Kick-off: key-wound tin toy robot

Gift shops and collectors' catalogues want a clockwork tin robot that walks. Ours wears a skirt and a bow, has loose arms that the owner can swing, and waddles across a table when wound by its key. It will be sold in several colour schemes from one set of tools, 50,000 a year over all schemes. It is a cheap product, so every piece and every operation has to earn its place.

Targets:
- It fits a gift box of 150 mm high, 90 mm wide and 85 mm deep inside, with the key in place and the arms in any position.
- It weighs no more than 125 g with its key.
- One full winding gives at least 15 seconds of walking and a quarter of a metre on a smooth table.
- Everything from the key to the hand that holds the toy takes a winding torque of 80 N mm.
- A key that is let go half-way must not spin back by more than 20 degrees.
- Keys get lost. Ours pulls off by hand, and the shaft takes the common toy key for a 2.5 mm square.
- No raw edge along the bottom of the skirt, where fingers hold it.
- It stands by itself when it has run down.

It is used indoors and dry, with no battery. It is sold to adults, and we claim no toy standard for small children.

We are an ordinary metal-toy maker. Between our own shop and regular suppliers we can get plastics and rubber moulding, machining, casting, wire and spring work, presswork, forging, gear cutting, sheet printing, plating and bought hardware.

**Design reasoning**

### What the walk asks of the spring

The toy has to lift itself at every step, so I start there. I first estimated 92 g; the finished pieces come to about 103 g, so it weighs 1.0 N. If a foot on one side is pushed up from 14.5 mm off the middle, the toy tips about the outer edge of the other foot, 28 mm off the middle. The pushing side carries 28/42.5 of the weight, or 0.67 N. With a crank throw of 1.2 mm that is 0.8 N mm; I allow 1.1 N mm with friction, an estimate still to be tested. The other load is the hand: 80 N mm at the key.

### Pegs through the soles, not swinging legs

Swinging legs are the obvious way. Hinged at the hips, 48 mm up, a leg swings 4.6 degrees each way for a 7.7 mm stride. A rigid foot 47 mm long then drives its toe 1.7 mm into the table, so ankles are needed as well as hips.

Instead the legs and feet stand still. A flat steel bar runs down each leg and its end comes through the sole. Each bar hangs on a crank and slides on a guide rod 25 mm above it. Its tip is 55 mm below the crank, so it moves 1.2 × 80/25 = 3.8 mm each way, and reaches 1.2 mm below the foot while it moves backward. The two cranks are opposed, which gives the waddle. The foot slot is 1.2 mm wide for a 0.8 mm bar and keeps it upright.

### Height and stance

Feet of 7 mm, legs of 40.5, a floor of 0.5, a torso of 45.5, a deck of 3, a collar of 4 and a head of 29.5 add up to 130 mm. The bow's tips stand about 2 mm higher. The torso is 40 mm wide, which leaves room for a 20 mm motor with a bar on each side.

### Spring and gears

The spring is a strip of 8 × 0.2 mm, about 710 mm long. Wound solid on a 6 mm core it works at about 1130 MPa, which gives 1130 × 8 × 0.2² / 6 = 60 N mm. It is solid after about six turns, and that ends the winding without a separate stop.

An open coil would spread against the shafts, the nearest of which is 11.6 mm from the arbor. So the spring lies in a drawn steel cup of 20 mm, which clears that shaft by 0.6 mm.

The crank must turn many times for each turn of the key. One gear pair of 14.4 to 1 with a 10-tooth pinion of module 0.4 needs a wheel of 58 mm, wider than the torso. Two pairs, 48 to 10 and 30 to 10, do it with a largest wheel of about 20 mm. At full wind the crank gets 60/14.4 = 4.2 N mm, or 3.3 after losses of a fifth, against the 1.1 it needs. The torque falls by 9.7 N mm for each turn of the key, so the crank is down to 1.1 N mm after about 60 of its 86 turns; I count on 50.

The wheels are blanked in steel, teeth and bore at one stroke. The pinions are hobbed brass, and one pinion serves both places. The train's pivots are 1.5 mm and run in plain holes of 1.6 mm. The first mesh pushes with 6.7 N, which is 9 MPa on a 0.5 mm plate even if one hole takes it all.

### Holding the pace, and letting the key slip one way

Without a brake the spring would empty itself in a rush. A star wheel of 15 teeth on the crankshaft throws a weighted rocker to and fro, and its inertia sets the pace, an estimated 180 rpm falling to 100. A fan would have to spin much faster, which takes another pair of gears.

The click is a spring-steel disc with two fingers over eleven windows in the main wheel. With an odd number of windows the fingers catch in turn, 22 times a turn, so while the train is held still the key falls back 16 degrees at most, plus the play of the gears. The wheel is C45, because the fingers work on the edges of its windows.

### Cranks that go on last

A bent crankshaft cannot pass through 1.6 mm pivot holes. The shaft is therefore straight, with a flat at each end, and an acetal disc with its crank pin is pressed on each end after the frame is closed. The flats set the discs half a turn apart. A bought push-on washer keeps each bar on its pin.

### A printed skin, closed by tabs

Several colour schemes from one set of tools means decorating the sheet flat and forming it afterwards. The shells are 0.22 mm tinplate, on a DC01 base. Soldering or welding would burn the print, so tabs pass through slots and are folded over.

At 50,000 a year, dies pay. Torso and legs come from progressive dies; head, ears, bow, deck, feet and arms are drawn; the skirt halves are pressed over a cone; the collar is wrapped on a multi-slide. The floor is 0.5 mm, because legs, motor and torso are all tabbed to it, and its slots are cut at one stroke so that they stand true to each other. Shafts are cold-headed. The key is die-cast zinc, as its socket, shank and wings then come out of one shot.

### Arms and key in each other's way

One 1.8 mm wire passes through both shoulders. Small wings nipped out of it keep it in the torso and keep the arms on it, each on a brass bush. The right arm turns all round. The left arm meets the key's shank and swings about 310 degrees; with the key off it is free. The key's socket tapers 1 degree a side and wedges on the 2.5 mm square.

### Putting it together

The motor is built first and can be tried alone. The shafts stand in a nest, and their ends differ in length so that the second plate finds them one after the other. Crank discs, bars and washers follow. The head is tied by the tabs of ears and bow, folded through its open chin. The body is built empty, with skirt, arms and head. Then the legs are tabbed to the floor, the motor is lowered on with its bars down the legs, the body goes over it, and feet and soles are threaded over the pegs. There is no wiring. Windows in the frame let the train be oiled before the body goes on; later service means unbending tabs, which I accept at this price.

### Check against the brief

- Box: met. About 132 mm high of the 150 allowed, 79 of 90 wide over the key, and 75 of 85 deep with one arm forward and one back.
- Mass: met by calculation, about 103 g against 125, though above my first estimate of 92 g.
- 15 seconds and 250 mm: to be tested. Fifty turns at an average of 140 rpm take 21 seconds; at 7.7 mm a turn they give 385 mm before slip.
- 80 N mm: to be tested. The arbor's 2.5 mm square sees only 80/(0.208 × 2.5³) = 25 MPa. The folded tabs are the weak links: the cup's three share 8 N, the frame's tangs, 17 mm apart, see about 5 N, and those of a leg, 18 mm apart, 4.4 N.
- Fall-back of the key: missed with the pegs free. While they are held it is 360/22 = 16 degrees plus the play of gears and pivots, and the sum is still to be measured against the 20 allowed. With the pegs free the toy starts to run, and the key turns back with it. A stop lever within the owner's reach must hold the rocker during winding; it costs a piece and an opening in the skin.
- Key: the 2.5 mm square is met, for a spare key whose barrel passes the 6.5 mm hole and is long enough to clear the arm. The wedge comes off with most of the force that pushed it on, so the pull is to be tested.
- Skirt edge: met. The hem is turned in, but stops 4.3 mm short at each seam, where the halves lap. A clasp of 2 mm would leave about 2.3 mm of that raw, so the clasp is 4 mm wide and wraps the whole lap; the slit of 0.3 mm between it and the hem is too narrow for a finger. So wide a notch no longer keeps the halves from drawing apart. Half-way up each seam a hook of the front half is therefore pushed into a window of the rear one, the way the deck is held. Its tip stands 5.5 mm from the leg, where no finger fits; about 1.5 mm of the window stays open to view.
- Standing: to be tested. If a peg stops at its lowest, the toy leans about 1.6 degrees and may nod until a toe touches.
- Cost: not costed. Pieces, tools and assembly have to be priced at 50,000 a year before release.

Other weak spots: the owner has to hold the pegs or press the toy down while winding. The key turns backward as the toy walks. About the last third of the crank's turns is too weak to walk on. A hand that swings straight down passes the skirt by about half a millimetre, roughly what the bush lets it lean, so it may brush the print. The nips on each side of the bushes must move outward, and the arms with them, until the gap is larger than that lean.

Still open, and not yet in the model that follows:
- Keeping the train still while the key is wound: holds up release. It has to be worked out how the stop lever is guided, what keeps it clear of the rocker while the toy walks, and how it is fitted when the body goes over the motor.
- More room between the hands and the skirt: it has to be settled how far the arms and the nips beside their bushes move outward.

design.py (build123d, millimetres) builds the pieces and their assembly, and ends with product, the parts list, where each made piece names the folder of its shop programs. Its other words: bodies: what moves as one, the first standing still; joins: how the copies of a body hold; joints: a tree, each at 0 in the pose drawn; holds_by: the pair that keeps a setting, or hand, or load; stops: copies that meet at the end of a range; loops: pins that close a linkage; couples: gears, screws, belts and cables; followers: pushed along until they touch; springs: their two ends; order: each copy with the way it comes from, and how far; show: about six seconds of the product at work; comes_out: pulls right out; along: threaded on before the wire is fixed; pushed: stays until it is moved on; bends: pressed aside as the other moves; yearly: how many are made in a year; spec: the ratings, loads, sizes and flows of such a product; drives: what moves each axis; balances: it walks, flies, swims or balances. Part 1 of 2:

FILE: design.py
"""Key-wound tinplate robot with skirt and bow. It waddles on two pegs that come through its soles in turn."""
from functools import cache
from math import acos, atan2, cos, degrees, pi, radians, sin, sqrt, tan

from build123d import *


# Tinplate and its tabs
TIN = 0.22  # a stock gauge
LAP = TIN + 0.05  # step where one shell lies inside another
TAB_W, TAB_L, TAB_R = 2, 2.5, 0.6
SLOT_PLAY = 0.15  # at each end of a tab
HOOK_L, HOOK_GRIP, HOOK_PLAY = 2, 0.6, 0.3  # a tab that lies over a window and is pushed into it
SLOT_SHOWS = 0.8  # the slots of ears and skirt stand open so far behind their tabs

# Feet and legs
LEG_X, LEG_Y = 16, 2.5
FOOT_W, FOOT_L, FOOT_H = 24, 47, 7
TOE_W, FOOT_FLANK, FOOT_CORNER = 11, 8, 3.5
FOOT_RIM, FOOT_WELT, FOOT_STEP, FOOT_INSET, FOOT_EDGE = 2 * TIN, 2.5, 1, 1.5, 0.8
SOLE_SLOT_W, SOLE_SLOT_L = 2, 14
LEG_W, LEG_D, LEG_BEND = 7.5, 23.5, 0.5
LEG_TAB_Z, LEG_TAB_W = (6, 33), 3
COVER_LAPS, COVER_LAP_W = ((0.5, 4), (8, 31)), 3.5  # each lap from, to
END_TAB_Y = 9  # a tab at each corner of both ends

# Torso, about the middle of its floor
FLOOR_Z, TORSO_H = 48, 45.5
FLOOR_T = 0.5  # it is the bottom plate of the motor too
LEG_H = FLOOR_Z - FLOOR_T - FOOT_H
TORSO_W, TORSO_FRONT, TORSO_BACK, CHEST = 40, -16, 16.5, 4.5
TORSO_CORNER, CHEST_R = 1, 4
BACK_TAB_Z, BACK_LAP_Z, BACK_LAP_W = (14.5, 41.5), (16.5, 39), 1.5
CHEST_TAB_X, FLOOR_TAB_X, FLOOR_TAB_Y = 15.5, 5.5, -12.5
LIP_X, LIP_W, LIP_L = 6.6, 11.4, 2.3  # two lips of the floor are turned up in front of the chest
KEY_HOLE = 6.5
DECK_H, DECK_LIP, DECK_EDGE = 3, 0.6, 0.8
DECK_PLAY, DECK_LEDGE, DECK_HOOK_PITCH = 0.05, 0.3, 7  # two hooks lie behind each shoulder

# Skirt, about its waist
WAIST_Z, SKIRT_H, HEM_ARCH = 60.5, 30, 1.5
WAIST_LEDGE, WAIST_PLAY, WAIST_EDGE = 0.9, 0.1, 0.5
WAIST_RADII, HEM_RADII = (5, 2, 2), (55, 20, 24)  # chest, front corners, rear corners
HEM_W, HEM_FRONT, HEM_BACK = 65, -28.5, 28.5
SEAM_Y, WAIST_TAB_X, WAIST_TAB_W = -1, 6, 4.5
SEAM_LAP, WAIST_TAB_X_REAR = 4, 13
SEAM_HOOK_Z = -SKIRT_H / 2  # a hook keeps each seam from drawing apart, too high for a finger to meet its tip
HEM_FOLD, HEM_RELIEF, CLASP_L = 1.5, 0.3, 2  # the hem is turned in, and a clasp at the foot of each seam is folded up round the lap

# Head, about the middle of its chin
COLLAR_W, COLLAR_D, COLLAR_H, COLLAR_R, COLLAR_GAP = 22, 20, 4, 2, 0.3
DECK_Z = FLOOR_Z + TORSO_H
HEAD_Z = DECK_Z + DECK_H + COLLAR_H
HEAD_H, CHIN_W, BROW_W, CROWN, CROWN_FALL = 29.5, 25.5, 26.5, 2, 1
CHIN_D, FACE_LEAN = 23.5, 2.5
CHIN_R, BROW_R, FACE_R = 3, 3.5, 2.5
HEAD_LAP = 1.2
COLLAR_GRIP, COLLAR_HOOK_L, COLLAR_HOOK_BEND = 0.35, 1.3, 50  # four hooks lean outward over the chin
NECK_W, NECK_D, NECK_R = 19, 16, 1.5  # the chin is open, so that a straight fork reaches the tabs of ears and bow
EAR_D, EAR_H, EAR_Z, EAR_EDGE = 11, 3.5, 14.5, 1
EAR_TAB_L = 1.6
CHEEK_LEAN = degrees(atan2((BROW_W - CHIN_W) / 2, HEAD_H - CROWN))
BOW_W, BOW_D, BOW_H, BOW_RISE, BOW_RIM = 32, 12.5, 1, 5, 1.2
BOW_NECK, BOW_HOLLOW, BOW_EDGE, BOW_SAG = 6.5, 1.5, 0.6, 20
KNOT_TAB_W, KNOT_TAB_L = 3, 1.9
BOW_SEAT, BOW_DROP = 7.5, 1.2  # its rim rests on the crown so far out and down

# Arms, about the shoulder
SHOULDER_Y, SHOULDER_Z, ARM_X = 1.5, 88.5, 25
ARM_W, ARM_T, ARM_TOP, UPPER_ARM, ELBOW = 11.5, 5.5, 7, 12.5, 50
CUFF, WRIST, WRIST_W, FOREARM, HAND_D, HAND_T = 12.5, 15.5, 5.5, 21.5, 13, 3
ARM_CORNER, ARM_HOLLOW, ARM_EDGE = 2.5, 1.2, 1
TRAY_H, TRAY_EDGE = 1.5, 0.6
WIRE_D = 1.8
WIRE_HOLE, WIRE_PLAY = 1.9, 0.15
NIP_L, NIP_T, NIP_FROM, NIP_TO = 1.2, 0.5, 0.5, 1.35  # a wing is nipped out of one flank of the wire, whose core stays whole
BUSH_D, BUSH_L, BUSH_BORE, BUSH_NECK, BUSH_HEAD, BUSH_HEAD_H = 3.6, 3, 1.85, 2.8, 3.4, 0.25
LEFT_ARM_POSE, RIGHT_ARM_POSE = 3, -23  # forward from an upright upper arm
LEFT_ARM_SWING = 309.5  # over the top, from one side of the key's shank to the other

# Motor: sketched across the robot, x rearward, y up and z along the arbor toward the key
ARBOR_Z, KEY_POSE = 67, 18
PLATE_T, FRAME_W = 0.5, 19
FRAME_FRONT, FRAME_REAR, FRAME_TOP, FRAME_R = -15, 12.5, 16, 2
FRAME_FOOT = FLOOR_Z - ARBOR_Z
FRONT_STRAP, REAR_STRAP, TANG_INSET = (-15, 13), (-17, 0), 3  # each strap from, to
TANG_W, TANG_L, FOOT_TANGS = 2.5, 3, (-10, 7)
STRAP_WINDOW, PLATE_WINDOW, PLATE_WINDOW_AT, WINDOW_R = (20, 12), (7, 14), (-8, 4), 2  # the train is oiled through them
END_PLAY, PIVOT_D, PIVOT_PLAY, CHAMFER = 0.2, 1.5, 0.1, 0.45
SHOULDER = FRAME_W / 2 - END_PLAY
NEST_END = FRAME_W / 2 + 3  # the shafts reach through the frame into a nest, which holds them upright while the plate goes on
SECOND_END, STAFF_END, JOURNAL_END = 12, 11.2, 10.5  # the plate finds them one after the other
KNURL = 0.1  # a knurl stands so much over its bore

# Gear train
MODULE, PRESSURE, SHIFT, BACKLASH = 0.4, 20, 0.35, 0.06
WIDER = 0.05  # the main wheel pushes the second shaft so far toward the crank, across the play of its pivots
MAIN_TEETH, SECOND_TEETH, PINION_TEETH = 48, 30, 10
CRANK_DROP, GUIDE_RISE, ROCKER_X = 12, 25, 8.5
FIRST_CENTRES = MODULE * (MAIN_TEETH + PINION_TEETH) / 2
SECOND_CENTRES = MODULE * (SECOND_TEETH + PINION_TEETH) / 2 + WIDER
SECOND_ANGLE = 270 - degrees(acos((FIRST_CENTRES**2 + CRANK_DROP**2 - SECOND_CENTRES**2) / (2 * FIRST_CENTRES * CRANK_DROP)))
SECOND_AT = (FIRST_CENTRES * cos(radians(SECOND_ANGLE)), FIRST_CENTRES * sin(radians(SECOND_ANGLE)))
CRANK_AT, ROCKER_AT, GUIDE_AT = (0, -CRANK_DROP), (ROCKER_X, -CRANK_DROP), (0, GUIDE_RISE - CRANK_DROP)
MAIN_T, MAIN_Z, WHEEL_T = 0.6, 7.3, 0.5
PINION_L, SPIGOT_D, SPIGOT_TIGHT, RIVET_D, RIVET_H = 4.5, 3, 0.08, 3.6, 0.3
SECOND_PINION_Z = SHOULDER - PINION_L
CRANK_PINION_Z = MAIN_Z - PINION_L - 1.2  # clear of the main wheel at all end play
STAFF_D, STAFF_BODY, GUIDE_D = 2, 2.6, 2.2
GUIDE_END = TORSO_W / 2 - TIN - END_PLAY  # it props the top of the motor against the torso when the key is pushed on

# Arbor, click and mainspring
ARBOR_D, ARBOR_JOURNALS, ARBOR_LEAD, WHEEL_SEAT, SEAT_PLAY = 6, (3, 3.5), 1, 5, 0.06  # the spring winds down on a core of 30 times its thickness
CLICK_SQUARE, KEY_SQUARE, KEY_CORNERS, KEY_POINT, ARBOR_END = 3.6, 2.5, 3.2, 0.95, 19.3
STAKE_W, STAKE_H, KEEPER_D, KEEPER_T, SQUARE_PLAY = 1.2, 0.3, 7, 0.4, 0.04
CLICK_T, CLICK_HUB, CLICK_GAP, CLICK_SPOKE, CLICK_POST = 0.3, 7.2, 0.1, 1.8, 2.4
CLICK_Z = MAIN_Z + MAIN_T + CLICK_GAP
KEEPER_Z = CLICK_Z + CLICK_T
FINGER_Y, FINGER_W, FINGER_ROOT, FINGER_TIP, FINGER_RAMP, FINGER_DIP, FINGER_R = 6, 2, 4.5, -0.8, 1.8, 0.6, 1.2
CLICK_CORNER, CLICK_ELBOW = 1, 3  # the round elbow passes the teeth of the pinion
WINDOWS, WINDOW_L, WINDOW_PLAY = 11, 1.7, 0.3  # an odd number: the two fingers catch in turn, 22 times a turn
WINDOW_FROM = FINGER_TIP - 0.05
SPRING_W, SPRING_T, SPRING_PITCH, SPRING_BEND, SPRING_HOOK = 8, 0.2, 0.26, 0.95, 150
SPRING_OPEN, SPRING_PACKED, SPRING_LAST = 5, 26, 30  # half turns that stand free, half turns that press outward on the cup, and degrees on to the hook
SPRING_PEEL, SPRING_GAP = 1.1, 0.1  # the free coils are drawn evenly spaced, and the packed ones just clear of each other and the cup
SPRING_STRAIN = 0.0055  # wound solid on the core: 1130 MPa and 60 N mm
SPRING_TANG, TANG_BEND, TANG_PLAY = 0.4, 105, 0.05  # the inner end hooks behind a tooth of the core
NOSE_R, TOOTH_CUTTER = 1, 3  # the tooth's nose fills the bend of the tang
SPRING_Z = -FRAME_W / 2
CUP_D, CUP_H, CUP_T, CUP_EDGE, CUP_HOLE, CUP_NOTCH = 20, 9.4, 0.4, 1.2, 6.6, 1.6
CUP_TAB_ANGLES = (-15, 105, 225)  # from the notch; the first tab ties down the edge that the spring pulls on

# Escapement
STAR_TEETH, STAR_TIP, STAR_ROOT, STAR_LAND = 15, 6, 4.3, 1.6
PALLET_SPAN = 3.5 * 360 / STAR_TEETH  # one pallet is clear while the other stands in a gap
PALLET_AT, PALLET_POINT, PALLET_TIP, PALLET_L = 5.8, 90, 0.15, 2.2  # faces at 45 degrees: they slide at any friction under 0.6
ROCKER_T, ROCKER_HUB, ROCKER_ARM, BOB_AT, BOB_D = 1.2, 4.4, 2.4, (-2.5, 20), 8
ANCHOR_ROOT, ANCHOR_HEEL, ANCHOR_R, ROCKER_SWING = (1.8, 1), 2, 0.5, 8

# Cranks and walking bars
THROW, CRANK_END, CRANK_FLAT, CRANK_TIGHT = 1.2, 13.2, 0.3, 0.06  # a flat at each end of the shaft sets the two discs half a turn apart
DISC_D, DISC_PLAY, DISC_DRAFT, DISC_LEAD, PIN_D, STUD_L = 5.4, 0.3, 1, 0.2, 2, 1.4
BAR_T, BAR_X, BAR_W, PEG_W, BAR_PLAY = 0.8, 14.5, 5, 3, 0.1
DISC_Z = FRAME_W / 2 + PLATE_T + DISC_PLAY
DISC_T, PIN_L = BAR_X - BAR_T / 2 - BAR_PLAY - DISC_Z, BAR_T + 2 * BAR_PLAY
BAR_L = ARBOR_Z - CRANK_DROP
BAR_WINDOW, BAR_RIM, BAR_SLOT = (7.8, 9.4), 2, 5.6
BAR_GUIDE_W, FLOOR_SLOT_W, FLOOR_SLOT_L, FOOT_SLOT_L = 1.2, 1.6, 13, 14
WASHER_D, WASHER_T, WASHER_BITE = 5.2, 0.25, 0.1
WASHER_SLITS, WASHER_SLIT_L, WASHER_SLIT_W = 3, 1.7, 0.4

# Key, along its shank from the mouth of the socket
SOCKET, SOCKET_L, SOCKET_R, SOCKET_DRAFT, SOCKET_LEAD = 2.7, 9, 0.4, 1, 0.35  # its taper wedges on the usual 2.5 mm square of toy motors
KEY_GRIP = 7.5  # the arbor is tight so far in, before it reaches the bottom
KEY_X = ARBOR_END - KEY_GRIP
KEY_T, SHANK_W, SHANK_L, SHANK_R, SHANK_DRAFT = 1.2, 4.2, 18, 1.2, 2
KEY_NECK_W, KEY_NECK_L = 3.5, 4
KEY_NECK_T, KEY_TAPER = 2.8, 3.5  # the neck thins into the wings
WING_SPAN, WING_L, WING_LOBE, WING_NOTCH, WING_R = 29, 13, 9.5, 3.5, 1.5
LOBE_ARC = (-65, 45, 150)  # start, a point between and end, about the middle of the lobe


# ---------------------------------------------------------------- sketches and tabs that many pieces share

def polar(radius, angle):
    return Vector(radius * cos(radians(angle)), radius * sin(radians(angle)))


def rounded(corners):
    """A closed outline through (x, y, radius) corners."""
    with BuildSketch() as outline:
        with BuildLine():
            FilletPolyline([(x, y) for x, y, _ in corners], radius=[c[2] for c in corners], close=True)
        make_face()
    return outline.sketch


def inset(sketch, by):
    with BuildSketch() as outline:
        add(sketch)
        if by:
            offset(amount=-by)
    return outline.sketch


def bent(points, radius, t=TIN):
    """The section of a strip that is bent along its middle line; radius is the inner one."""
    radii = [r + t / 2 for r in radius] if isinstance(radius, list) else radius + t / 2
    with BuildSketch() as strip:
        with BuildLine():
            FilletPolyline(points, radius=radii)
        trace(line_width=t)
    return strip.sketch


def site(at, out, fold):
    """Where a tab leaves an edge: x runs out along the tab, z the way it is folded."""
    return Plane(at, x_dir=out, z_dir=fold).location


@cache
def tab(folded, grip=TIN, t=TIN, width=TAB_W, length=TAB_L):
    """A tab that passes through grip of metal and is folded flat behind it."""
    root = -t
    corner = grip + t / 2
    tail = length - corner + t * (2 - pi / 2)
    with BuildPart() as lug:
        with BuildSketch(Plane.XZ):
            if folded:
                add(bent([(root, 0), (corner, 0), (corner, tail)], t / 2, t))
            else:
                with Locations((root, 0)):
                    Rectangle(length - root, t, align=(Align.MIN, Align.CENTER))
        extrude(amount=width / 2, both=True)
        along, through = (Axis.Z, Axis.X) if folded else (Axis.X, Axis.Z)
        fillet(lug.edges().filter_by(through).group_by(along)[-1], TAB_R)
    return lug.part


@cache
def slot(grip=TIN, t=TIN, width=TAB_W, notch=False, behind=0):
    """The slot for such a tab; it may run on behind the tab, and as a notch it is open to the edge there."""
    back = behind or (4 * t if notch else t)
    with BuildPart() as cutter:
        with Locations((-t, 0, -back)):
            Box(grip + 3 * t, width + 2 * SLOT_PLAY, back + t, align=(Align.MIN, Align.CENTER, Align.MIN))
    return cutter.part


@cache
def hook_window():
    """The window that a hook swings into; it reaches past the tip of the straight hook."""
    with BuildPart() as cutter:
        with Locations((HOOK_GRIP, 0, 0)):
            Box(HOOK_L + HOOK_PLAY - HOOK_GRIP, TAB_W + 2 * SLOT_PLAY, 6 * TIN, align=(Align.MIN, Align.CENTER, Align.MIN))
    return cutter.part


def bent_tab(path, width=TAB_W):
    """A tab that is bent along this middle line."""
    with BuildPart() as lug:
        with BuildSketch(Plane.XZ):
            add(bent(path, TIN / 2))
        extrude(amount=width / 2, both=True)
    return lug.part


def hook(folded):
    return tab(folded, HOOK_GRIP, length=HOOK_L)


def lap(side):
    """The rear half (side 1) of head and skirt lies inside the front one (side -1)."""
    return LAP if side > 0 else 0


def seen_from(place, other, sites):
    """The sites of the piece at other, in the coordinates of the piece at place."""
    return [place.inverse() * other * s for s in sites]


# ---------------------------------------------------------------- where the pieces stand

SIDES = (1, -1)
UP, DOWN = (0, 0, 1), (0, 0, -1)
FOOT_PLACES = [Location((s * LEG_X, LEG_Y, 0), (0, 0, 90 - 90 * s)) for s in SIDES]
LEG_PLACES = [place * Pos(0, 0, FOOT_H) for place in FOOT_PLACES]
TORSO_PLACE, SKIRT_PLACE, DECK_PLACE = Pos(0, 0, FLOOR_Z), Pos(0, 0, WAIST_Z), Pos(0, 0, DECK_Z)
COLLAR_PLACE, HEAD_PLACE, BOW_PLACE = Pos(0, 0, DECK_Z + DECK_H), Pos(0, 0, HEAD_Z), Pos(0, 0, HEAD_Z + HEAD_H)
CHEEK_X = CHIN_W / 2 + EAR_Z * tan(radians(CHEEK_LEAN))
EAR_PLACES = [Location((s * CHEEK_X, 0, HEAD_Z + EAR_Z), (0, s * (90 + CHEEK_LEAN), 0)) for s in SIDES]
MOTOR = Pos(0, LEG_Y, ARBOR_Z) * Plane.YZ.location
ARBOR_PLACE = MOTOR * Rot(0, 0, KEY_POSE)
WIRE_PLACE = Pos(0, SHOULDER_Y, SHOULDER_Z) * Plane.YZ.location
ARM_PLACES = [WIRE_PLACE * Location((0, 0, s * ARM_X), (0, 0, -pose)) for s, pose in zip(SIDES, (LEFT_ARM_POSE, RIGHT_ARM_POSE))]


# ---------------------------------------------------------------- feet and legs; +x is the outer side

CHANNEL_EDGE = -LEG_W / 2 + TIN
LEG_WALL = (LEG_D - TIN) / 2
CHANNEL_ENDS = {way: [site(((LEG_W - TIN) / 2, s * END_TAB_Y, z), way, (-1, 0, 0)) for s in SIDES] for z, way in ((0, DOWN), (LEG_H, UP))}
COVER_ENDS = {way: [site((CHANNEL_EDGE - TIN / 2, s * END_TAB_Y, z), way, (1, 0, 0)) for s in SIDES] for z, way in ((0, DOWN), (LEG_H, UP))}
CHANNEL_SIDES = [site((CHANNEL_EDGE, s * LEG_WALL, z), (-1, 0, 0), (0, -s, 0)) for s in SIDES for z in LEG_TAB_Z]
FOOT_TABS = [site((x * (FOOT_W - TIN) / 2, y * (FOOT_L - TIN) / 2, FOOT_RIM), DOWN, (-x, -y, 0)) for x, y in ((1, 0), (0, 1), (-1, 0), (0, -1))]
FOOT_SLOTS = seen_from(FOOT_PLACES[0], LEG_PLACES[0], CHANNEL_ENDS[DOWN] + COVER_ENDS[DOWN])
END_GRIPS = {DOWN: TIN, UP: FLOOR_T}
PEG_AT = (BAR_X - LEG_X, 0)


def foot_outline():
    quarter = [(FOOT_W / 2, FOOT_FLANK / 2), (TOE_W / 2, FOOT_L / 2)]
    half = quarter + [(-x, y) for x, y in reversed(quarter)]
    return rounded([(s * x, s * y, FOOT_CORNER) for s in SIDES for x, y in half])


@cache
def foot_form(wall=0):
    """The stepped shape of a foot, less a wall; it runs on below the rim."""
    shift = wall * tan(radians(22.5))
    welt, instep, top = FOOT_WELT - shift, FOOT_WELT + FOOT_STEP - shift, FOOT_H - wall
    with BuildPart() as form:
        with BuildSketch(Plane.XY.offset(welt)):
            add(inset(foot_outline(), wall))
        extrude(amount=-FOOT_H)
        extrude(form.faces().sort_by(Axis.Z)[-1], FOOT_STEP, taper=45)
        extrude(form.faces().sort_by(Axis.Z)[-1], top - instep, taper=degrees(atan2(FOOT_INSET - FOOT_STEP, top - instep)))
        for z, radius in ((top, FOOT_EDGE - wall), (welt, FOOT_EDGE - wall), (instep, FOOT_EDGE - TIN + wall)):
            fillet(form.edges().filter_by(Plane.XY).filter_by_position(Axis.Z, z - 0.01, z + 0.01), radius)
    return form.part


def make_foot(folded=True):
    with BuildPart() as foot:
        add(foot_form())
        add(foot_form(TIN), mode=Mode.SUBTRACT)
        split(bisect_by=Plane.XY.offset(FOOT_RIM))
        with Locations(FOOT_TABS):
            add(tab(folded))
        with Locations(FOOT_SLOTS):
            add(slot(width=LEG_TAB_W), mode=Mode.SUBTRACT)
        with BuildSketch(Plane.XY.offset(FOOT_H)):
            with Locations(PEG_AT):
                SlotOverall(FOOT_SLOT_L, BAR_GUIDE_W, rotation=90)
        extrude(amount=-TIN, mode=Mode.SUBTRACT)
    return foot.part


def make_sole():
    with BuildPart() as sole:
        with BuildSketch(Plane.XY.offset(FOOT_RIM - TIN)):
            add(foot_outline())
            with Locations(PEG_AT):
                SlotOverall(SOLE_SLOT_L, SOLE_SLOT_W, rotation=90, mode=Mode.SUBTRACT)
        extrude(amount=TIN)
        with Locations(FOOT_TABS):
            add(slot(notch=True), mode=Mode.SUBTRACT)
    return sole.part


def make_leg(folded=True):
    outer = (LEG_W - TIN) / 2
    with BuildPart() as leg:
        with BuildSketch():
            add(bent([(CHANNEL_EDGE, -LEG_WALL), (outer, -LEG_WALL), (outer, LEG_WALL), (CHANNEL_EDGE, LEG_WALL)], LEG_BEND))
        extrude(amount=LEG_H)
        with Locations(CHANNEL_SIDES):
            add(tab(folded, width=LEG_TAB_W))
        for way, grip in END_GRIPS.items():
            with Locations(CHANNEL_ENDS[way]):
                add(tab(folded, grip, width=LEG_TAB_W))
    return leg.part


def make_leg_cover(folded=True):
    middle, flange = CHANNEL_EDGE - TIN / 2, LEG_D / 2 + TIN
    with BuildPart() as cover:
        with BuildSketch():
            with Locations((middle, 0)):
                Rectangle(TIN, LEG_D)
        extrude(amount=LEG_H)
        for low, high in COVER_LAPS:
            with BuildSketch(Plane.XY.offset(low)):
                add(bent([(middle + COVER_LAP_W, -flange), (middle, -flange), (middle, flange), (middle + COVER_LAP_W, flange)], TIN / 2))
            extrude(amount=high - low)
        with Locations(CHANNEL_SIDES):
            add(slot(width=LEG_TAB_W, notch=True), mode=Mode.SUBTRACT)
        for way, grip in END_GRIPS.items():
            with Locations(COVER_ENDS[way]):
                add(tab(folded, grip, width=LEG_TAB_W))
    return cover.part


# ---------------------------------------------------------------- torso

CHEST_ANGLE = degrees(atan2(CHEST, TORSO_W / 2))
SIDE_WALL, BACK_WALL, SIDE_EDGE = (TORSO_W - TIN) / 2, TORSO_BACK - TIN / 2, TORSO_BACK - TIN


def chest_y(x, out=0):
    """Where the chest lies at x, or a face that stands so far out from it."""
    return TORSO_FRONT - CHEST + abs(x) * tan(radians(CHEST_ANGLE)) - out / cos(radians(CHEST_ANGLE))


def into_chest(side):
    return polar(1, 90 + side * CHEST_ANGLE)


def torso_corners(out=0):
    """Crease, front corner, rear corners and the other front corner of the torso's plan."""
    x, back = TORSO_W / 2 + out, TORSO_BACK + out
    return [(0, chest_y(0, out)), (x, chest_y(x, out)), (x, back), (-x, back), (-x, chest_y(x, out))]


def five_radii(chest, front, rear):
    return chest, front, rear, rear, front


def torso_outline(out=0):
    radii = five_radii(CHEST_R + out, TORSO_CORNER + out, TIN + out)
    return rounded([(*corner, r) for corner, r in zip(torso_corners(out), radii)])


FRONT_FLOOR_TABS = [site((s * CHEST_TAB_X, chest_y(CHEST_TAB_X, -TIN / 2), 0), DOWN, into_chest(s)) for s in SIDES]
FRONT_FLOOR_TABS += [site((s * SIDE_WALL, FLOOR_TAB_Y, 0), DOWN, (-s, 0, 0)) for s in SIDES]
FRONT_BACK_TABS = [site((s * SIDE_WALL, SIDE_EDGE, z), (0, 1, 0), (-s, 0, 0)) for s in SIDES for z in BACK_TAB_Z]
BACK_FLOOR_TABS = [site((s * FLOOR_TAB_X, BACK_WALL, 0), DOWN, (0, -1, 0)) for s in SIDES]
FLOOR_LIPS = [site((s * LIP_X, chest_y(LIP_X), -FLOOR_T / 2), -into_chest(s), UP) for s in SIDES]
DECK_OUT = DECK_PLAY + TIN / 2
DECK_HOOKS = [site((s * (TORSO_W / 2 + DECK_OUT), SHOULDER_Y + k * DECK_HOOK_PITCH / 2, -DECK_LIP), DOWN, (-s, 0, 0)) for s in SIDES for k in SIDES]
WAIST_GRIP = WAIST_PLAY + TIN
WAIST_TABS = {-1: [site((s * WAIST_TAB_X, chest_y(WAIST_TAB_X, WAIST_PLAY), -TIN / 2), into_chest(s), DOWN) for s in SIDES],
              1: [site((s * WAIST_TAB_X_REAR, TORSO_BACK + WAIST_PLAY, -LAP - TIN / 2), (0, -1, 0), DOWN) for s in SIDES]}


def make_torso_front(folded=True):
    crease, corner = torso_corners(-TIN / 2)[:2]
    path = [(-SIDE_WALL, SIDE_EDGE), (-SIDE_WALL, corner[1]), crease, corner, (SIDE_WALL, SIDE_EDGE)]
    with BuildPart() as front:
        with BuildSketch():
            add(bent(path, [TORSO_CORNER - TIN, CHEST_R - TIN, TORSO_CORNER - TIN]))
        extrude(amount=TORSO_H)
        with Locations(FRONT_FLOOR_TABS):
            add(tab(folded, FLOOR_T))
        with Locations(FRONT_BACK_TABS):
            add(tab(folded))
        with Locations(seen_from(TORSO_PLACE, SKIRT_PLACE, WAIST_TABS[-1])):
            add(slot(WAIST_GRIP, width=WAIST_TAB_W, behind=SLOT_SHOWS), mode=Mode.SUBTRACT)
        with Locations(seen_from(TORSO_PLACE, DECK_PLACE, DECK_HOOKS)):
            add(hook_window(), mode=Mode.SUBTRACT)
        with BuildSketch(Plane.YZ):
            with Locations((SHOULDER_Y, SHOULDER_Z - FLOOR_Z)):
                Circle(WIRE_HOLE / 2)
        extrude(amount=TORSO_W, both=True, mode=Mode.SUBTRACT)
        with BuildSketch(Plane.YZ):
            with Locations((LEG_Y, ARBOR_Z - FLOOR_Z)):
                Circle(KEY_HOLE / 2)
        extrude(amount=TORSO_W, mode=Mode.SUBTRACT)
    return front.part


def make_torso_back(folded=True):
    flange, edge = TORSO_W / 2 + TIN, BACK_WALL - BACK_LAP_W
    with BuildPart() as back:
        with BuildSketch():
            with Locations((0, BACK_WALL)):
                Rectangle(TORSO_W, TIN)
        extrude(amount=TORSO_H)
        with BuildSketch(Plane.XY.offset(BACK_LAP_Z[0])):
            add(bent([(-flange, edge), (-flange, BACK_WALL), (flange, BACK_WALL), (flange, edge)], TIN / 2))
        extrude(amount=BACK_LAP_Z[1] - BACK_LAP_Z[0])
        with Locations(FRONT_BACK_TABS):
            add(slot(notch=True), mode=Mode.SUBTRACT)
        with Locations(seen_from(TORSO_PLACE, SKIRT_PLACE, WAIST_TABS[1])):
            add(slot(WAIST_GRIP, width=WAIST_TAB_W, behind=SLOT_SHOWS), mode=Mode.SUBTRACT)
        with Locations(BACK_FLOOR_TABS):
            add(tab(folded, FLOOR_T))
    return back.part


def make_floor():  # legs, motor and torso are tabbed to it
    with BuildPart() as floor:
        with BuildSketch():
            add(torso_outline())
            with Locations([(s * BAR_X, LEG_Y) for s in SIDES]):
                SlotOverall(FLOOR_SLOT_L, FLOOR_SLOT_W, rotation=90, mode=Mode.SUBTRACT)
        extrude(amount=-FLOOR_T)
        with Locations(FLOOR_LIPS):
            add(tab(True, FLOOR_T / 2, FLOOR_T, LIP_W, LIP_L))
        with Locations(FRONT_FLOOR_TABS + BACK_FLOOR_TABS):
            add(slot(FLOOR_T, notch=True), mode=Mode.SUBTRACT)
        for leg in LEG_PLACES:
            for ends, behind in ((CHANNEL_ENDS, 2 * FLOOR_T), (COVER_ENDS, FLOOR_T)):
                with Locations(seen_from(TORSO_PLACE, leg, ends[UP])):
                    add(slot(FLOOR_T, width=LEG_TAB_W, behind=behind), mode=Mode.SUBTRACT)
        with Locations(seen_from(TORSO_PLACE, MOTOR, FLOOR_TANGS[1] + FLOOR_TANGS[-1])):
            add(slot(FLOOR_T, PLATE_T, TANG_W), mode=Mode.SUBTRACT)
    return floor.part


@cache
def deck_form(wall=0):
    """A low hipped roof with rounded ridges, less a wall; its lip runs on downward."""
    out = DECK_PLAY + TIN - DECK_EDGE
    eaves = -sqrt((DECK_EDGE - TIN) ** 2 - out**2)
    x, y = COLLAR_W / 2 + DECK_LEDGE, COLLAR_D / 2 + DECK_LEDGE
    with BuildPart() as form:
        with BuildSketch(Plane.XY.offset(eaves)) as rim:
            Polygon(*torso_corners(out), align=None)
        with BuildSketch(Plane.XY.offset(DECK_H - DECK_EDGE)):
            Polygon((0, -y - x * tan(radians(CHEST_ANGLE))), (x, -y), (x, y), (-x, y), (-x, -y), align=None)
        loft(ruled=True)
        extrude(rim.sketch, -2 * DECK_H)
        offset(amount=DECK_EDGE - wall)
    return form.part


def make_deck(folded=True):
    with BuildPart() as deck:
        add(deck_form())
        add(deck_form(TIN), mode=Mode.SUBTRACT)
        split(bisect_by=Plane.XY.offset(-DECK_LIP))
        with Locations(DECK_HOOKS):
            add(hook(folded))
        with Locations(DECK_SLOTS):
            add(slot(), mode=Mode.SUBTRACT)
    return deck.part


# ---------------------------------------------------------------- skirt; side -1 is the front half, 1 the rear

FLARE = degrees(atan2((HEM_W - TORSO_W) / 2 - WAIST_LEDGE, SKIRT_H))
SKIRT_RUN = SKIRT_H + 6  # the pressed form runs on past the hem


def skirt_outline(side, z, wall=0):
    """The section of one half; the rear one runs on straight past the seam."""
    x = HEM_W / 2
    corner = HEM_FRONT + x * tan(radians(CHEST_ANGLE))
    hem = [(0, HEM_FRONT), (x, corner), (x, HEM_BACK), (-x, HEM_BACK), (-x, corner)]
    radii = HEM_RADII if side < 0 else (*WAIST_RADII[:2], HEM_RADII[2])
    rows = zip(torso_corners(WAIST_LEDGE), five_radii(*WAIST_RADII), hem, five_radii(*radii))
    corners = [[a + (b - a) * -z / SKIRT_H for a, b in zip((*p, r), (*q, s))] for p, r, q, s in rows]
    return inset(rounded(corners), wall / cos(radians(FLARE)))


def skirt_cone(side, wall):
    with BuildPart() as cone:
        for z in (-wall - lap(side), -SKIRT_RUN):
            with BuildSketch(Plane.XY.offset(z)):
                add(skirt_outline(side, z, wall + lap(side)))
        loft(ruled=True)
    return cone.part


@cache
def skirt_form(side, wall=0):
    """The pressed shape of one half, less a wall."""
    with BuildPart() as form:
        add(skirt_cone(side, wall))
        fillet(form.edges().group_by(Axis.Z)[-1], WAIST_EDGE - wall)
    return form.part


def seam_site(side, y, z, out=None):
    """Where a tab leaves the side wall of the front half: down the wall, unless out says otherwise. It is folded inward."""
    x = TORSO_W / 2 + WAIST_LEDGE - z * tan(radians(FLARE)) - TIN / 2 / cos(radians(FLARE))
    down, inward = polar(1, FLARE - 90), polar(1, FLARE + 180)
    return site((side * x, y, z), out or (side * down.X, 0, down.Y), (side * inward.X, 0, inward.Y))


CLASPS = [seam_site(s, SEAM_Y - SEAM_LAP / 2, HEM_ARCH - SKIRT_H) for s in SIDES]
SEAM_HOOKS = [seam_site(s, SEAM_Y, SEAM_HOOK_Z, (0, 1, 0)) for s in SIDES]
CLASP_NOTCHES = [place * Location((-TIN, 0, TIN), (0, -90, 0)) for place in CLASPS]
HEM_STARTS = {-1: SEAM_Y - SEAM_LAP - HEM_RELIEF, 1: SEAM_Y + SLOT_PLAY}  # the hems stop short of the lap


def clasp(folded):
    """It is folded up round the whole lap of the rear half, which is cut back there, and covers the raw edges of both."""
    if not folded:
        return tab(False, width=SEAM_LAP, length=CLASP_L)
    return bent_tab([(-4 * TIN, 0), (-TIN / 2, 0), (-TIN / 2, 2 * LAP), (2 * LAP - CLASP_L, 2 * LAP)], SEAM_LAP)


def above_hem(rise):
    """All that lies over the arch of the hem, when that is raised so far."""
    arch = ((HEM_W / 2) ** 2 + HEM_ARCH**2) / (2 * HEM_ARCH)
    with BuildPart() as room:
        with BuildSketch(Plane.XZ):
            Rectangle(2 * HEM_W, 4 * SKIRT_H)
            with Locations((0, arch - SKIRT_H + rise)):
                Circle(arch, mode=Mode.INTERSECT)
        extrude(amount=HEM_W, both=True)
    return room.part


def hem_side(side):
    return Plane((0, HEM_STARTS[side], 0), z_dir=(0, side, 0))


def skirt_trim(side, folded=False):
    """What is kept of one half: above the hem or its allowance, outside the torso and on its side of the seam."""
    with BuildPart() as kept:
        if not folded:
            add(above_hem(-HEM_FOLD - TIN))
            split(bisect_by=hem_side(side))
        add(above_hem(0))
        extrude(torso_outline(WAIST_PLAY), 4 * TIN, both=True, mode=Mode.SUBTRACT)
        split(bisect_by=Plane((0, SEAM_Y - SEAM_LAP * (side > 0), 0), z_dir=(0, side, 0)))
    return kept.part


def hem(side):
    """The strip that is turned up inside the edge; its round fold is drawn square."""
    with BuildPart() as turned_in:
        add(skirt_cone(side, 2 * TIN))
        add(above_hem(HEM_FOLD), mode=Mode.SUBTRACT)
        add(above_hem(-TIN) - above_hem(TIN))
        add(skirt_cone(side, 3 * TIN), mode=Mode.SUBTRACT)
        split(bisect_by=hem_side(side))
    return turned_in.part


def make_skirt_half(side, folded):
    with BuildPart() as skirt:
        add(skirt_form(side))
        add(skirt_form(side, TIN) - hem(side) if folded else skirt_form(side, TIN), mode=Mode.SUBTRACT)
        add(skirt_trim(side, folded), mode=Mode.INTERSECT)
        with Locations(WAIST_TABS[side]):
            add(tab(folded, WAIST_GRIP, width=WAIST_TAB_W))
        if side > 0:
            with Locations(CLASP_NOTCHES):
                add(slot(width=SEAM_LAP, notch=True), mode=Mode.SUBTRACT)
            with Locations(SEAM_HOOKS):
                add(hook_window(), mode=Mode.SUBTRACT)
        else:
            with Locations(CLASPS):
                add(clasp(folded))
            with Locations(SEAM_HOOKS):
                add(hook(folded))
    return skirt.part


def make_skirt_front(folded=True):
    return make_skirt_half(-1, folded)


def make_skirt_rear(folded=True):
    return make_skirt_half(1, folded)


# ---------------------------------------------------------------- head; side -1 is the face, 1 the back of the head

HEAD_REACH = CHIN_D / 2 + FACE_R  # the drawn form runs on past face and back
COLLAR_WALL = (COLLAR_D - TIN) / 2
COLLAR_TOPS = {s: [site((x, s * COLLAR_WALL, COLLAR_H + lap(s)), UP, (0, s, 0)) for x in (-COLLAR_W / 4, COLLAR_W / 4)] for s in SIDES}
COLLAR_FEET = [site((x, s * COLLAR_WALL, 0), DOWN, (0, -s, 0)) for s in SIDES for x in (-COLLAR_W / 4, COLLAR_W / 4)]
DECK_SLOTS = seen_from(DECK_PLACE, COLLAR_PLACE, COLLAR_FEET)
EAR_TABS = {s: site((0, s * (EAR_D / 2 - 0.7 * TIN), -lap(s)), DOWN, (0, -s, 0)) for s in SIDES}


def crown_fall(y):
    """The crown falls from the seam toward face and back."""
    return CROWN_FALL * (2 * y / CHIN_D) ** 2


KNOT_TABS = {s: site((0, s * (BOW_NECK - TIN) / 2, -lap(s) - crown_fall(BOW_NECK / 2 - TAB_R)), DOWN, (0, -s, 0)) for s in SIDES}


def head_slots(side):
    """Place and shape of the slots in one shell for collar, bow and ears; at the rear, those for the collar are open to the neck."""
    rows = [(COLLAR_PLACE, COLLAR_TOPS[side], slot(COLLAR_GRIP, behind=(side > 0) * (COLLAR_D - NECK_D))), (BOW_PLACE, [KNOT_TABS[side]], slot(width=KNOT_TAB_W))]
    rows += [(ear, [EAR_TABS[side]], slot(behind=SLOT_SHOWS)) for ear in EAR_PLACES]
    return [(place, cutter) for other, sites, cutter in rows for place in seen_from(HEAD_PLACE, other, sites)]


def head_outline(y):
    top = HEAD_H - crown_fall(y)
    brow = top - CROWN
    temple = CHIN_W / 2 + brow * tan(radians(CHEEK_LEAN))
    with BuildSketch() as outline:
        with BuildLine():
            Polyline((-temple, brow), (-CHIN_W / 2, 0), (CHIN_W / 2, 0), (temple, brow))
            ThreePointArc((temple, brow), (0, top), (-temple, brow))
        make_face()
        fillet(outline.vertices().group_by(Axis.Y)[-1], BROW_R)
        fillet(outline.vertices().group_by(Axis.Y)[0], CHIN_R)
    return outline.sketch


@cache
def head_form(side, wall=0):
    """The drawn shape of one shell, less a wall; it runs on past the seam."""
    face = Plane((0, side * (CHIN_D / 2 - wall), 0), z_dir=(0, -side * cos(radians(FACE_LEAN)), sin(radians(FACE_LEAN))))
    with BuildPart() as form:
        for y in (-HEAD_REACH, 0, HEAD_REACH):
            with BuildSketch(Plane.XZ.offset(y)):
                add(inset(head_outline(y), wall + lap(side)))
        loft()
        split(bisect_by=face)
        fillet(form.faces().sort_by(Axis.Y)[-1 if side > 0 else 0].edges(), FACE_R - wall)
    return form.part


def make_head_half(side):
    with BuildPart() as shell:
        add(head_form(side))
        add(head_form(side, TIN), mode=Mode.SUBTRACT)
        split(bisect_by=Plane((0, -HEAD_LAP * (side > 0), 0), z_dir=(0, side, 0)))
        for place, cutter in head_slots(side):
            with Locations(place):
                add(cutter, mode=Mode.SUBTRACT)
        with BuildSketch():
            RectangleRounded(NECK_W, NECK_D, NECK_R)
        extrude(amount=4 * TIN, both=True, mode=Mode.SUBTRACT)
    return shell.part


def make_head_front():
    return make_head_half(-1)


def make_head_rear():
    return make_head_half(1)


@cache
def cup_form(diameter, height, edge, wall=0):
    """A round cup with its rim on z = 0, less a wall; it runs on below the rim."""
    with BuildPart() as form:
        with BuildSketch(Plane.XY.offset(height - wall)):
            Circle(diameter / 2 - wall)
        extrude(amount=-2 * height - TAB_L)
        fillet(form.edges().sort_by(Axis.Z)[-1], edge - wall)
    return form.part


def make_ear(folded=True):
    with BuildPart() as ear:
        add(cup_form(EAR_D, EAR_H, EAR_EDGE))
        add(cup_form(EAR_D, EAR_H, EAR_EDGE, TIN), mode=Mode.SUBTRACT)
        split(bisect_by=Plane.XY.offset(-LAP))
        with Locations((0, HEAD_LAP / 4, 0)):  # the rim steps over the seam of the head
            Box(2 * EAR_D, EAR_D, EAR_H, align=(Align.CENTER, Align.MAX, Align.MAX), mode=Mode.SUBTRACT)
        with Locations(list(EAR_TABS.values())):
            add(tab(folded, length=EAR_TAB_L))
    return ear.part


def collar_hook(folded):
    if not folded:
        return tab(False, length=COLLAR_GRIP + COLLAR_HOOK_L)
    tip = polar(COLLAR_HOOK_L, COLLAR_HOOK_BEND)
    return bent_tab([(-TIN, 0), (COLLAR_GRIP, 0), (COLLAR_GRIP + tip.X, tip.Y)])


def make_collar(folded=True):
    """Its front hooks are pushed over in the open face shell; the rear ones come bent, and the rear shell slides in under them."""
    x, y = (COLLAR_W - TIN) / 2, COLLAR_WALL
    with BuildPart() as collar:
        with BuildSketch():
            add(bent([(x, COLLAR_GAP / 2), (x, y), (-x, y), (-x, -y), (x, -y), (x, -COLLAR_GAP / 2)], COLLAR_R - TIN))
        extrude(amount=COLLAR_H + LAP)
        with Locations((0, HEAD_LAP / 4, COLLAR_H)):  # the rim steps over the seam of the head
            Box(2 * COLLAR_W, COLLAR_D, COLLAR_H, align=(Align.CENTER, Align.MAX, Align.MIN), mode=Mode.SUBTRACT)
        for s in SIDES:
            with Locations(COLLAR_TOPS[s]):
                add(collar_hook(folded or s > 0))
        with Locations(COLLAR_FEET):
            add(tab(folded))
    return collar.part


def bow_top(x):
    return BOW_H + abs(x) * tan(radians(BOW_RISE))


@cache
def bow_form(wall=0):
    """Two round wings that rise from a narrow knot, less a wall; it runs on below the rim."""
    with BuildSketch() as outline:
        Rectangle(BOW_W - BOW_D, BOW_NECK)
        with GridLocations(BOW_W - BOW_D, 0, 2, 1):
            Circle(BOW_D / 2)
        fillet(outline.vertices().filter_by(lambda v: abs(abs(v.Y) - BOW_NECK / 2) < 0.01), BOW_HOLLOW)
    with BuildPart() as form:
        extrude(inset(outline.sketch, wall), 2 * TAB_L, both=True)
        with BuildSketch(Plane.XZ):
            add(rounded([(-BOW_W, -BOW_D, 0), (BOW_W, -BOW_D, 0), *[(x, bow_top(x) - wall, r) for x, r in ((BOW_W, 0), (0, BOW_SAG + wall), (-BOW_W, 0))]]))
        extrude(amount=BOW_D, both=True, mode=Mode.INTERSECT)
        walls = form.faces().filter_by(lambda f: abs(f.normal_at().Z) < 0.01)
        fillet([e for f in walls for e in f.edges() if e.bounding_box().min.Z > 0], BOW_EDGE - wall)
    return form.part


def bow_trim():
    """What is kept: the rim follows the crown, and rises from it to the tips."""
    tip, crown = (BOW_W / 2, bow_top(BOW_W / 2) - BOW_RIM), BOW_PLACE.inverse() * HEAD_PLACE
    half = [(BOW_SEAT, -BOW_DROP), tip, (BOW_W, tip[1]), (BOW_W, BOW_D)]
    with BuildPart() as kept:
        with BuildSketch(Plane.XZ):
            Polygon(*half, *[(-x, z) for x, z in reversed(half)], align=None)
        extrude(amount=BOW_D, both=True)
        add(crown * head_form(1), mode=Mode.SUBTRACT)
        add(crown * head_form(-1).split(Plane.XZ), mode=Mode.SUBTRACT)
    return kept.part


def make_bow(folded=True):
    with BuildPart() as bow:
        add(bow_form())
        add(bow_form(TIN), mode=Mode.SUBTRACT)
        add(bow_trim(), mode=Mode.INTERSECT)
        with Locations(list(KNOT_TABS.values())):
            add(tab(folded, width=KNOT_TAB_W, length=KNOT_TAB_L))
    return bow.part


# ---------------------------------------------------------------- arms; x rearward, y up, z outward from the torso

ARM_INSET = TRAY_EDGE  # the shell stands inside the lip of the tray
DOWN_FOREARM, ACROSS_FOREARM = polar(1, 270 - ELBOW), polar(1, 180 - ELBOW)


def on_forearm(along, across=0):
    return Vector(0, -UPPER_ARM) + DOWN_FOREARM * along + ACROSS_FOREARM * across


def arm_tabs(side=1):
    wall, rim = ARM_W / 2 - ARM_INSET - TIN / 2, Vector(0, 0, side * TIN)
    spots = [(Vector(-wall, -UPPER_ARM / 3), Vector(1, 0)), (Vector(wall, -UPPER_ARM / 3), Vector(-1, 0)),
             (on_forearm(CUFF / 2, -wall), ACROSS_FOREARM), (on_forearm(FOREARM + HAND_D / 2 - ARM_INSET - 0.7 * TIN), -DOWN_FOREARM)]
    return [site(at + rim, (0, 0, -side), inward) for at, inward in spots]


@cache
def arm_outline():
    half, mitre = ARM_W / 2, ARM_W / 2 * tan(radians(ELBOW / 2))
    wrists = [on_forearm(2 * WRIST - CUFF, s * (WRIST_W - half)) for s in SIDES]  # the cuffs run on past the wrist into the hand
    crook, hand = Vector(-half, mitre - UPPER_ARM), on_forearm(FOREARM)
    with BuildSketch() as outline:
        Polygon((half, ARM_TOP), (-half, ARM_TOP), crook, on_forearm(CUFF, half), wrists[0], hand, wrists[1], on_forearm(CUFF, -half), (half, -mitre - UPPER_ARM), align=None)
        with Locations(hand):
            Circle(HAND_D / 2)
        fillet([v for v in outline.vertices() if (Vector(v) - hand).length > HAND_D / 2 + 1], ARM_CORNER)
        fillet([outline.vertices().sort_by_distance(on_forearm(WRIST, s * WRIST_W / 2))[0] for s in SIDES], ARM_HOLLOW)
    return outline.sketch


@cache
def arm_form(wall=0):
    """The drawn shape of the left arm, less a wall; it thins from the wrist to the finger tips."""
    tip = FOREARM + HAND_D / 2
    slope = (ARM_T - HAND_T) / (tip - WRIST)
    with BuildPart() as form:
        with BuildSketch(Plane.XY.offset(-ARM_T)):
            add(inset(arm_outline(), ARM_INSET + wall))
        extrude(amount=3 * ARM_T)
        with BuildSketch(Plane(on_forearm(0), x_dir=DOWN_FOREARM, z_dir=DOWN_FOREARM.cross(Vector(UP)))):
            add(rounded([(-tip, ARM_T - wall, 0), (WRIST, ARM_T - wall, tip), (tip + ARM_T, HAND_T - wall - ARM_T * slope, 0), (tip + ARM_T, -2 * ARM_T, 0), (-tip, -2 * ARM_T, 0)]))
        extrude(amount=tip, both=True, mode=Mode.INTERSECT)
        walls = form.faces().filter_by(lambda f: abs(f.normal_at().Z) < 0.01)
        fillet([e for f in walls for e in f.edges() if e.bounding_box().min.Z > 0], ARM_EDGE - wall)
    return form.part


@cache
def tray_form(wall=0):
    with BuildPart() as form:
        with BuildSketch(Plane.XY.offset(wall)):
            add(inset(arm_outline(), wall))
        extrude(amount=2 * ARM_T)
        fillet(form.edges().group_by(Axis.Z)[0], TRAY_EDGE - wall)
    return form.part


def make_left_arm(folded=True):
    with BuildPart() as arm:
        add(arm_form())
        add(arm_form(TIN), mode=Mode.SUBTRACT)
        split(bisect_by=Plane.XY.offset(TIN))
        with Locations(arm_tabs()):
            add(tab(folded))
    return arm.part


def make_left_arm_tray():
    with BuildPart() as tray:
        add(tray_form())
        add(tray_form(TIN), mode=Mode.SUBTRACT)
        split(bisect_by=Plane.XY.offset(TRAY_H), keep=Keep.BOTTOM)
        with Locations(arm_tabs()):
            add(slot(), mode=Mode.SUBTRACT)
        Cylinder(BUSH_NECK / 2, 4 * TIN, mode=Mode.SUBTRACT)
    return tray.part


def other_hand(part):
    with BuildPart() as mirrored:
        add(part)
        mirror(about=Plane.XY, mode=Mode.REPLACE)
    return mirrored.part


def make_right_arm(folded=True):
    return other_hand(make_left_arm(folded))


def make_right_arm_tray():
    return other_hand(make_left_arm_tray())


BUSH_TAIL = BUSH_HEAD_H * (BUSH_HEAD**2 - BUSH_BORE**2) / (BUSH_NECK**2 - BUSH_BORE**2)


def make_shoulder_bush(riveted=True):  # riveted in the tray, it keeps the arm square on the wire
    tail, length = (BUSH_HEAD, BUSH_HEAD_H) if riveted else (BUSH_NECK, BUSH_TAIL)
    with BuildPart() as bush:
        for d, start, end in ((tail, -length, 0), (BUSH_NECK, 0, TIN), (BUSH_D, TIN, TIN + BUSH_L)):
            with BuildSketch(Plane.XY.offset(start)):
                Circle(d / 2)
                Circle(BUSH_BORE / 2, mode=Mode.SUBTRACT)
            extrude(amount=end - start)
    return bush.part


NIPS = (TORSO_W / 2 - TIN - NIP_L, ARM_X - BUSH_HEAD_H - WIRE_PLAY - NIP_L, ARM_X + TIN + BUSH_L + WIRE_PLAY)  # inside the torso, and on each side of the bush
WIRE_END = NIPS[-1] + NIP_L  # well clear of the arm's shell


def make_shoulder_wire(nipped=True):
    with BuildPart() as wire:
        Cylinder(WIRE_D / 2, 2 * WIRE_END)
        for start in NIPS if nipped else []:
            planes = [Plane.XY.offset(z) for z in (start, -start - NIP_L)]
            with BuildSketch(*planes):
                with Locations((NIP_FROM, 0)):
                    Rectangle(WIRE_D, WIRE_D, align=(Align.MIN, Align.CENTER))
            extrude(amount=NIP_L, mode=Mode.SUBTRACT)
            with BuildSketch(*planes):
                Rectangle(NIP_TO, NIP_T, align=(Align.MIN, Align.CENTER))
            extrude(amount=NIP_L)
    return wire.part


# ---------------------------------------------------------------- motor frame

PLATE_MIDDLE = (FRAME_W + PLATE_T) / 2
STRAPS = [(FRAME_FRONT + PLATE_T / 2, FRONT_STRAP, 1), (FRAME_REAR - PLATE_T / 2, REAR_STRAP, -1)]  # x, span, the way inward
STRAP_TANGS = [site((x, y, FRAME_W / 2), UP, (inward, 0, 0)) for x, (low, high), inward in STRAPS for y in (low + TANG_INSET, high - TANG_INSET)]
FLOOR_TANGS = {s: [site((x, FRAME_FOOT, s * PLATE_MIDDLE), (0, -1, 0), (0, 0, -s)) for x in FOOT_TANGS] for s in SIDES}

def tang(folded, grip):
    return tab(folded, grip, PLATE_T, TANG_W, TANG_L)


def plate_outline(front, rear, journal):
    with BuildSketch() as outline:
        add(rounded([(front, FRAME_FOOT, 1), (rear, FRAME_FOOT, 1), (rear, FRAME_TOP, FRAME_R), (front, FRAME_TOP, FRAME_R)]))
        Circle((journal + PIVOT_PLAY) / 2, mode=Mode.SUBTRACT)
        with Locations(SECOND_AT, CRANK_AT, ROCKER_AT, GUIDE_AT):
            Circle((PIVOT_D + PIVOT_PLAY) / 2, mode=Mode.SUBTRACT)
    return outline.sketch


def make_motor_frame(folded=True):
    """The right side plate, with two straps that reach across to the left one."""
    with BuildPart() as frame:
        with BuildSketch(Plane.XY.offset(-FRAME_W / 2)):
            add(plate_outline(FRAME_FRONT + 2 * PLATE_T, FRAME_REAR - 2 * PLATE_T, ARBOR_JOURNALS[0]))
        extrude(amount=-PLATE_T)
        for x, (low, high), inward in STRAPS:
            with BuildSketch(Plane.XZ.offset(-high)):
                add(bent([(x + 2 * inward, -PLATE_MIDDLE), (x, -PLATE_MIDDLE), (x, FRAME_W / 2)], PLATE_T, PLATE_T))
            extrude(amount=high - low)
        with BuildSketch(Plane.YZ.offset(FRAME_FRONT)):
            with Locations((sum(FRONT_STRAP) / 2, 0)):
                RectangleRounded(*STRAP_WINDOW, WINDOW_R)
        extrude(amount=PLATE_T, mode=Mode.SUBTRACT)
        with Locations(STRAP_TANGS):
            add(tang(folded, PLATE_T))
        with Locations(FLOOR_TANGS[-1]):
            add(tang(folded, FLOOR_T))
        with Locations(seen_from(MOTOR, CUP_PLACE, CUP_TABS)):
            add(slot(PLATE_T, CUP_T, TANG_W), mode=Mode.SUBTRACT)
    return frame.part


def make_motor_plate(folded=True):
    with BuildPart() as plate:
        with BuildSketch(Plane.XY.offset(FRAME_W / 2)):
            add(plate_outline(FRAME_FRONT, FRAME_REAR, ARBOR_JOURNALS[1]))
            with Locations(PLATE_WINDOW_AT):
                RectangleRounded(*PLATE_WINDOW, WINDOW_R, mode=Mode.SUBTRACT)
        extrude(amount=PLATE_T)
        with Locations(STRAP_TANGS):
            add(slot(PLATE_T, PLATE_T, TANG_W, notch=True), mode=Mode.SUBTRACT)
        with Locations(FLOOR_TANGS[1]):
            add(tang(folded, FLOOR_T))
    return plate.part


# ---------------------------------------------------------------- mainspring, arbor and click

def free_radius(length):
    """The radius that the strip springs back to from being wound solid on the core, so far from its tang."""
    return 1 / (1 / sqrt(((ARBOR_D + SPRING_T) / 2) ** 2 + SPRING_T * length / pi) - 2 * SPRING_STRAIN / SPRING_T)


def spring_radii():
    """Its radius at each half turn as it lies run down in the cup; the first half turn hugs the core."""
    inner, outer = (ARBOR_D + SPRING_T) / 2 + TANG_PLAY, CUP_D / 2 - CUP_T - SPRING_T / 2 - SPRING_GAP
    packed = [outer - k * SPRING_PITCH / 2 for k in reversed(range(SPRING_PACKED))]
    return [inner] + [inner + k * (packed[0] - SPRING_PEEL - inner) / SPRING_OPEN for k in range(SPRING_OPEN + 1)] + packed


SPRING_RADII = spring_radii()
SPRING_START = TANG_BEND - 90
NOSE_AT, TANG_R = polar(ARBOR_D / 2 - NOSE_R, SPRING_START), NOSE_R + TANG_PLAY + SPRING_T / 2
TANG_TIP = NOSE_AT - Vector(SPRING_TANG, TANG_R)
SPRING_ARCS = [(TANG_BEND, TANG_R), *((180, (a + b) / 2) for a, b in zip(SPRING_RADII, SPRING_RADII[1:])), (SPRING_LAST, SPRING_RADII[-1]), (-SPRING_HOOK, SPRING_BEND)]
HOOK_SEAT = sqrt((SPRING_BEND - SPRING_T / 2) ** 2 - (SPRING_RADII[-1] + SPRING_BEND - CUP_D / 2 + CUP_T) ** 2)
NOTCH_ANGLE = SPRING_START + SPRING_LAST + degrees((HOOK_SEAT + CUP_NOTCH / 2) / (CUP_D / 2 - CUP_T))
CUP_PLACE = ARBOR_PLACE * Location((0, 0, -FRAME_W / 2), (0, 0, NOTCH_ANGLE))
CUP_TABS = [site(polar(CUP_D / 2 - 0.6 * CUP_T, angle), DOWN, polar(-1, angle)) for angle in CUP_TAB_ANGLES]


def make_mainspring():
    """Run down: a tang behind the tooth of the arbor, the outer coils packed against the cup, a hook through its wall."""
    with BuildPart() as spring:
        with BuildSketch():
            with BuildLine():
                run = Line(TANG_TIP, TANG_TIP + Vector(SPRING_TANG, 0))
                for angle, radius in SPRING_ARCS:
                    run = JernArc(run @ 1, run % 1, radius, angle)
            trace(line_width=SPRING_T)
        extrude(amount=SPRING_W)
    return spring.part


def make_spring_cup(folded=True):
    with BuildPart() as cup:
        add(cup_form(CUP_D, CUP_H, CUP_EDGE))
        add(cup_form(CUP_D, CUP_H, CUP_EDGE, CUP_T), mode=Mode.SUBTRACT)
        split(bisect_by=Plane.XY)
        Cylinder(CUP_HOLE / 2, 3 * CUP_H, mode=Mode.SUBTRACT)
        Box(CUP_D, CUP_NOTCH, CUP_H - CUP_EDGE, align=(Align.MIN, Align.CENTER, Align.MIN), mode=Mode.SUBTRACT)
        with Locations(CUP_TABS):
            add(tab(folded, PLATE_T, CUP_T, TANG_W))
    return cup.part


def turned(steps):
    """The half section of a shaft from (diameter, from, to) steps, with a chamfer at each end."""
    points = [(d / 2, z) for d, *span in steps for z in span]
    (r0, z0), (r1, z1) = points[0], points[-1]
    return [(0, z0), (r0 - CHAMFER, z0), (r0, z0 + CHAMFER), *points[1:-1], (r1, z1 - CHAMFER), (r1 - CHAMFER, z1), (0, z1)]


def shaft(profile):
    with BuildPart() as rod:
        with BuildSketch(Plane.XZ):
            Polygon(*profile, align=None)
        revolve(axis=Axis.Z)
    return rod.part


TOOTH_FLOOR, TOOTH_FACE, TOOTH_END = TANG_TIP.X - TANG_PLAY, NOSE_AT.Y - NOSE_R, SPRING_Z + CUP_H - CUP_T


def tooth_gap():
    """The gap before the one ratchet tooth of the core. The tang drops into it by itself at the first turn of the key."""
    middle = TOOTH_FACE - TOOTH_CUTTER / 2
    with BuildPart() as gap:
        with BuildSketch(Plane.XY.offset(TOOTH_END)):
            Polygon((TOOTH_FLOOR, middle), (ARBOR_D, middle), (ARBOR_D, NOSE_AT.Y), NOSE_AT, (NOSE_AT.X, TOOTH_FACE), (TOOTH_FLOOR, TOOTH_FACE), align=None)
            with Locations(NOSE_AT):
                Circle(NOSE_R, mode=Mode.SUBTRACT)
        revolve(axis=Axis((0, middle, TOOTH_END), (1, 0, 0)))
        extrude(section(section_by=Plane.XY.offset(TOOTH_END)), TOOTH_END + SHOULDER, dir=DOWN)
    return gap.part


ARBOR_STEPS = [(ARBOR_JOURNALS[0], -NEST_END, -SHOULDER), (ARBOR_D, -SHOULDER, MAIN_Z), (WHEEL_SEAT, MAIN_Z, SHOULDER),
               (ARBOR_JOURNALS[1], SHOULDER, JOURNAL_END), (KEY_CORNERS, JOURNAL_END, ARBOR_END)]
ARBOR_SQUARES = [(CLICK_SQUARE, CLICK_Z, SHOULDER), (KEY_SQUARE, JOURNAL_END, ARBOR_END)]


def arbor_profile():
    """With a lead for the spring on the core, one for the plate on the journal, and a point that finds the key."""
    points, core, journal, end = turned(ARBOR_STEPS), ARBOR_D / 2, ARBOR_JOURNALS[1] / 2, KEY_CORNERS / 2
    return [*points[:4], (core - ARBOR_LEAD, -SHOULDER), (core, ARBOR_LEAD - SHOULDER), *points[5:9], (journal, JOURNAL_END - 2 * (journal - end)),
            (end, JOURNAL_END), (end, ARBOR_END - KEY_POINT), (end - KEY_POINT, ARBOR_END), (0, ARBOR_END)]
